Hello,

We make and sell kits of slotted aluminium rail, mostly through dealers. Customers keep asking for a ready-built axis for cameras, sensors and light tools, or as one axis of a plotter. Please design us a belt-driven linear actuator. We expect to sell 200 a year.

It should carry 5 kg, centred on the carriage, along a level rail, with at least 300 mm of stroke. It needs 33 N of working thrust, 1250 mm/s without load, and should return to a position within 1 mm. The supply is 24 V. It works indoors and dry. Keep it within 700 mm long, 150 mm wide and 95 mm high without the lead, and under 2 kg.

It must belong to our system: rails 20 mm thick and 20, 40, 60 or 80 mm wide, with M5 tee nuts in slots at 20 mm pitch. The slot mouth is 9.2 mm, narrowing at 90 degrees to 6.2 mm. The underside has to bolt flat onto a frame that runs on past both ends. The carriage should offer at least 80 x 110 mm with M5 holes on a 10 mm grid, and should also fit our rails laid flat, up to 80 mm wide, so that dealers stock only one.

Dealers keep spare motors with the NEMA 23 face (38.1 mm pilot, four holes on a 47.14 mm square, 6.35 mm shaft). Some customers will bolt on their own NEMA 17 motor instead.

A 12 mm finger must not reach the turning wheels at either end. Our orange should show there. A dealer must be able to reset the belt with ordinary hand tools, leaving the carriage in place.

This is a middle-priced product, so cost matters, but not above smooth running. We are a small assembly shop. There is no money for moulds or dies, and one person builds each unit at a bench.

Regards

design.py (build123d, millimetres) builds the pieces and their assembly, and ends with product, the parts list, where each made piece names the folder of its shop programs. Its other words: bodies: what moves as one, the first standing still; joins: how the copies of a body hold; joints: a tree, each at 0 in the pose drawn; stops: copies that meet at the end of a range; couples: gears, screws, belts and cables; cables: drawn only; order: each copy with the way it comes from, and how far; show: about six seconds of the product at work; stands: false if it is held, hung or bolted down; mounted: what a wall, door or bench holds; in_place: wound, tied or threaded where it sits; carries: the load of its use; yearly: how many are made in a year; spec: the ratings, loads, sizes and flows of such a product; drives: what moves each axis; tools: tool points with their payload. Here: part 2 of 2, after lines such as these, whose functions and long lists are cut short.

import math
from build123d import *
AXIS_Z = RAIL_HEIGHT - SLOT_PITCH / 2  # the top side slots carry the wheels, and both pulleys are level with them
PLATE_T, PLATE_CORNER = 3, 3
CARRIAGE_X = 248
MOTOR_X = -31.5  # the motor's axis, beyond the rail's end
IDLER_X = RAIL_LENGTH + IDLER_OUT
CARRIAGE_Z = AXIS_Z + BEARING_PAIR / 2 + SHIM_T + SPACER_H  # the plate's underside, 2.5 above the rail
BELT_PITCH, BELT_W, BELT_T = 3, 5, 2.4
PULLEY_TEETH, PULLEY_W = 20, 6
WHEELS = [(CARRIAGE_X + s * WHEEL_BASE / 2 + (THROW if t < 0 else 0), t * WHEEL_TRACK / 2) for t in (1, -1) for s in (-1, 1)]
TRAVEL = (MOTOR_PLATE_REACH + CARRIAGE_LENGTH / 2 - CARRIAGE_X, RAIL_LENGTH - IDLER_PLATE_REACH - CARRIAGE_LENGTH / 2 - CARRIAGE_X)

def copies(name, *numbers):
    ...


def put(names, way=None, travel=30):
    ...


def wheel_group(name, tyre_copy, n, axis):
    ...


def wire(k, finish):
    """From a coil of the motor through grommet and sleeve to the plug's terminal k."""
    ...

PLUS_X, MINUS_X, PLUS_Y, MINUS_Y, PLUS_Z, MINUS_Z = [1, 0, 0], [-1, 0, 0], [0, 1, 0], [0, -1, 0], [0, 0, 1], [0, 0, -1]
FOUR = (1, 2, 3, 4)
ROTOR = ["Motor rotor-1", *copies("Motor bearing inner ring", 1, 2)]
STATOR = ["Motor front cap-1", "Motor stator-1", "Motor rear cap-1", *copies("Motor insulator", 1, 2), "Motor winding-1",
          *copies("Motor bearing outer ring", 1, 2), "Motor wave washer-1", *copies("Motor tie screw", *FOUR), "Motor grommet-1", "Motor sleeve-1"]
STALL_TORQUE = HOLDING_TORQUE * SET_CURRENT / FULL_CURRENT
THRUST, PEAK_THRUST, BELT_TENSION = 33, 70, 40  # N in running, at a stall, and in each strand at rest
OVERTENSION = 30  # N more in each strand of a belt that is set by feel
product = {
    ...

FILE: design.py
    "bodies": {  # the eccentrics and the tensioner turn while their screws are loose; they are drawn as set
        "frame": ["Rail-1"],
        "carriage": ["Carriage plate-1", *copies("Wheel screw", *FOUR), *copies("Wheel spacer", 1, 2), *copies("Eccentric spacer", 1, 2), *copies("Lock nut", *FOUR),
                     *copies("Shim", *FOUR, 6, 7, 8, 9), *copies("Bearing inner ring", *range(1, 9)), *copies("Cable tie", *FOUR)],
        "rotor": [*ROTOR, "Pulley-1", *copies("Grub screw", 1, 2)],
        "idler": ["Idler-1", *copies("Bearing outer ring", 9, 10)],
        **{f"wheel {n}": [f"V-wheel-{n}", *copies("Bearing outer ring", 2 * n - 1, 2 * n)] for n in FOUR},
    },
    "joins": [
        *[[f"Bearing outer ring-{2 * n - k}", f"V-wheel-{n}", "press"] for n in FOUR for k in (1, 0)],
        *[[f"Bearing outer ring-{n}", "Idler-1", "press"] for n in (9, 10)],
        *[[f"Stop pin-{n}", "Motor plate-1" if n < 3 else "Idler plate-1", "press"] for n in FOUR],
        *[[f"Cable tie-{n}", "Belt-1", "tie"] for n in FOUR],
        *[[f"{end} cover {sheet}-1", f"{end} cover body-1", "glue"] for end in ("Drive", "Idler") for sheet in ("face", "back")],  # solvent cement
    ],
    "joints": [
        {"name": "travel", "type": "slide", "on": "frame", "moves": "carriage", "at": [CARRIAGE_X, 0, AXIS_Z], "axis": PLUS_X, "range": list(TRAVEL)},
        {"name": "motor", "type": "hinge", "on": "frame", "moves": "rotor", "at": [MOTOR_X, 0, AXIS_Z], "axis": PLUS_Y},
        {"name": "idler", "type": "hinge", "on": "frame", "moves": "idler", "at": [IDLER_X, 0, AXIS_Z], "axis": PLUS_Y},
        *[{"name": f"wheel {n}", "type": "hinge", "on": "carriage", "moves": f"wheel {n}", "at": [x, y, AXIS_Z], "axis": PLUS_Z} for n, (x, y) in zip(FOUR, WHEELS)],
    ],
    "stops": [{"joint": "travel", "at": TRAVEL[0], "between": ["Carriage plate-1", "Motor plate-1"]},
              {"joint": "travel", "at": TRAVEL[1], "between": ["Carriage plate-1", "Idler plate-1"]}],
    "couples": [
        {"follows": "motor", "drive": "travel", "ratio": 360 / (PULLEY_TEETH * BELT_PITCH), "between": ["Pulley-1", "Carriage plate-1"], "belt": "Belt-1"},  # the belt's two ends pull on the plate's bars
        {"follows": "idler", "drive": "motor", "between": ["Idler-1", "Pulley-1"], "belt": "Belt-1"},
        *[{"follows": f"wheel {n}", "drive": "travel", "between": [f"V-wheel-{n}", "Rail-1"], "friction": True} for n in FOUR],  # they roll in the slots and drive nothing
    ],
    "drives": [{"joint": "travel", "by": ["Motor stator-1", "Motor rotor-1"], "rated": THRUST, "peak": PEAK_THRUST, "speed": 1250, "brake": False}],  # speed without load
    "tools": [{"on": "Carriage plate-1", "at": [CARRIAGE_X, 0, CARRIAGE_Z + PLATE_T], "payload_kg": 5}],
    # Supply: the host's bipolar chopper driver, 24 V, set to 1.5 A a phase and no more; the host's stop button cuts it.
    # Motor: phase A on red and blue, phase B on green and yellow, 22 AWG, to the 8 A plug. There is no brake, encoder, sensor or fan.
    "cables": [wire(k, f"{colour} plastic") for k, colour in enumerate(("blue", "red", "green", "yellow"))],
    "order": [
        *[wheel_group(f"wheel {n}", f"V-wheel-{n}", n, PLUS_Z) for n in FOUR],
        {"group": "carriage", "steps": [
            put("Carriage plate-1"), put(copies("Eccentric spacer", 1, 2), MINUS_Z), put(copies("Wheel screw", *FOUR), PLUS_Z, 40), put(copies("Wheel spacer", 1, 2), MINUS_Z, 40),
            put(copies("Shim", 6, 7, 8, 9), MINUS_Z), *[put(f"@wheel {n}", MINUS_Z) for n in FOUR], put(copies("Lock nut", *FOUR), MINUS_Z)]},
        {"group": "pinned plate", "steps": [put("Motor plate-1"), put(copies("Stop pin", 1, 2), MINUS_Y)]},
        {"group": "drive", "steps": [
            put(STATOR + ROTOR), put("Pulley-1", MINUS_Y), put("Grub screw-1", PLUS_Z), put("Grub screw-2", PLUS_X), put("@pinned plate", MINUS_Y, 40),
            put(copies("Motor screw", *FOUR), PLUS_Y, 70), put(copies("Lock nut", 5, 6, 7, 8), MINUS_Y),
            put(copies("Plate screw", *FOUR), PLUS_Y), put(copies("Tee nut", *FOUR), MINUS_Y)]},  # the tee nuts are only started
        wheel_group("idler wheel", "Idler-1", 5, MINUS_Y),
        {"group": "idler end", "steps": [
            put("Idler plate-1"), put(copies("Stop pin", 3, 4), MINUS_Y), put("Tensioner-1", PLUS_Y), put("Idler spacer-1", MINUS_Y), put("@idler wheel", MINUS_Y), put("Idler screw-1", MINUS_Y, 40),
            put(copies("Plate screw", 5, 6), PLUS_Y), put(copies("Tee nut", 5, 6), MINUS_Y)]},
        {"group": "drive cover", "steps": [put("Drive cover body-1"), put("Drive cover face-1", MINUS_Y), put("Drive cover back-1", PLUS_Y)]},
        {"group": "idler cover", "steps": [put("Idler cover body-1"), put("Idler cover face-1", MINUS_Y), put("Idler cover back-1", PLUS_Y)]},
        put("Rail-1"), put("@carriage", PLUS_X, 320),  # with the eccentrics at their widest; they are then turned until nothing rocks
        put("Tee nut-7", MINUS_X), put("Tee nut-8", PLUS_X),
        put("@drive", MINUS_X, 45), put("@idler end", PLUS_X, 45),  # the tee nuts run into the slots until the pins butt, and the screws are tightened
        {"put": ["Belt-1"], "in_place": "threaded"},  # with the idler turned in toward the rail
        {"put": copies("Cable tie", *FOUR), "in_place": "tied"},
        # At mid-stroke a spanner turns the tensioner until the span from pulley to carriage, plucked, sounds 135 Hz; a key then tightens the idler's screw.
        # It is turned anticlockwise as seen from behind, so that the axle passes above the collar's centre: below it, the return run would rub in the rail's hollow.
        put("@drive cover", MINUS_X, 90), put("@idler cover", PLUS_X, 60), put(copies("Cover screw", 1, 2), MINUS_Y),
        put("Motor plug-1", PLUS_Y),
    ],
    "show": [{"move": {"travel": 160}, "seconds": 1.2}, {"move": {"travel": -160}, "seconds": 2}, {"move": {"travel": -80}, "seconds": 0.8},
             {"move": {"travel": 80}, "seconds": 1.2}, {"move": {"travel": 0}, "seconds": 0.8}],
    "carries": [{"on": ["Carriage plate-1"], "newtons": 50}],
    "stands": False,
    "mounted": ["Rail-1"],
    "spec": {
        "grams": 1700,
        "volts": 24,
        "work": [{"drive": "motor", "by": "motor", "out": "travel", "travel": TRAVEL[1] - TRAVEL[0], "newtons": THRUST, "rated": round(1000 * STALL_TORQUE)}],
        "loads": [{"on": copy, "newtons": 2 * (BELT_TENSION + OVERTENSION) + PEAK_THRUST, "way": way} for copy, way in (("Idler-1", MINUS_X), ("Pulley-1", PLUS_X))],  # both strands of an overtight belt at a stall
        "mates": [["Motor plate-1", "NEMA 23"]],
    },
}
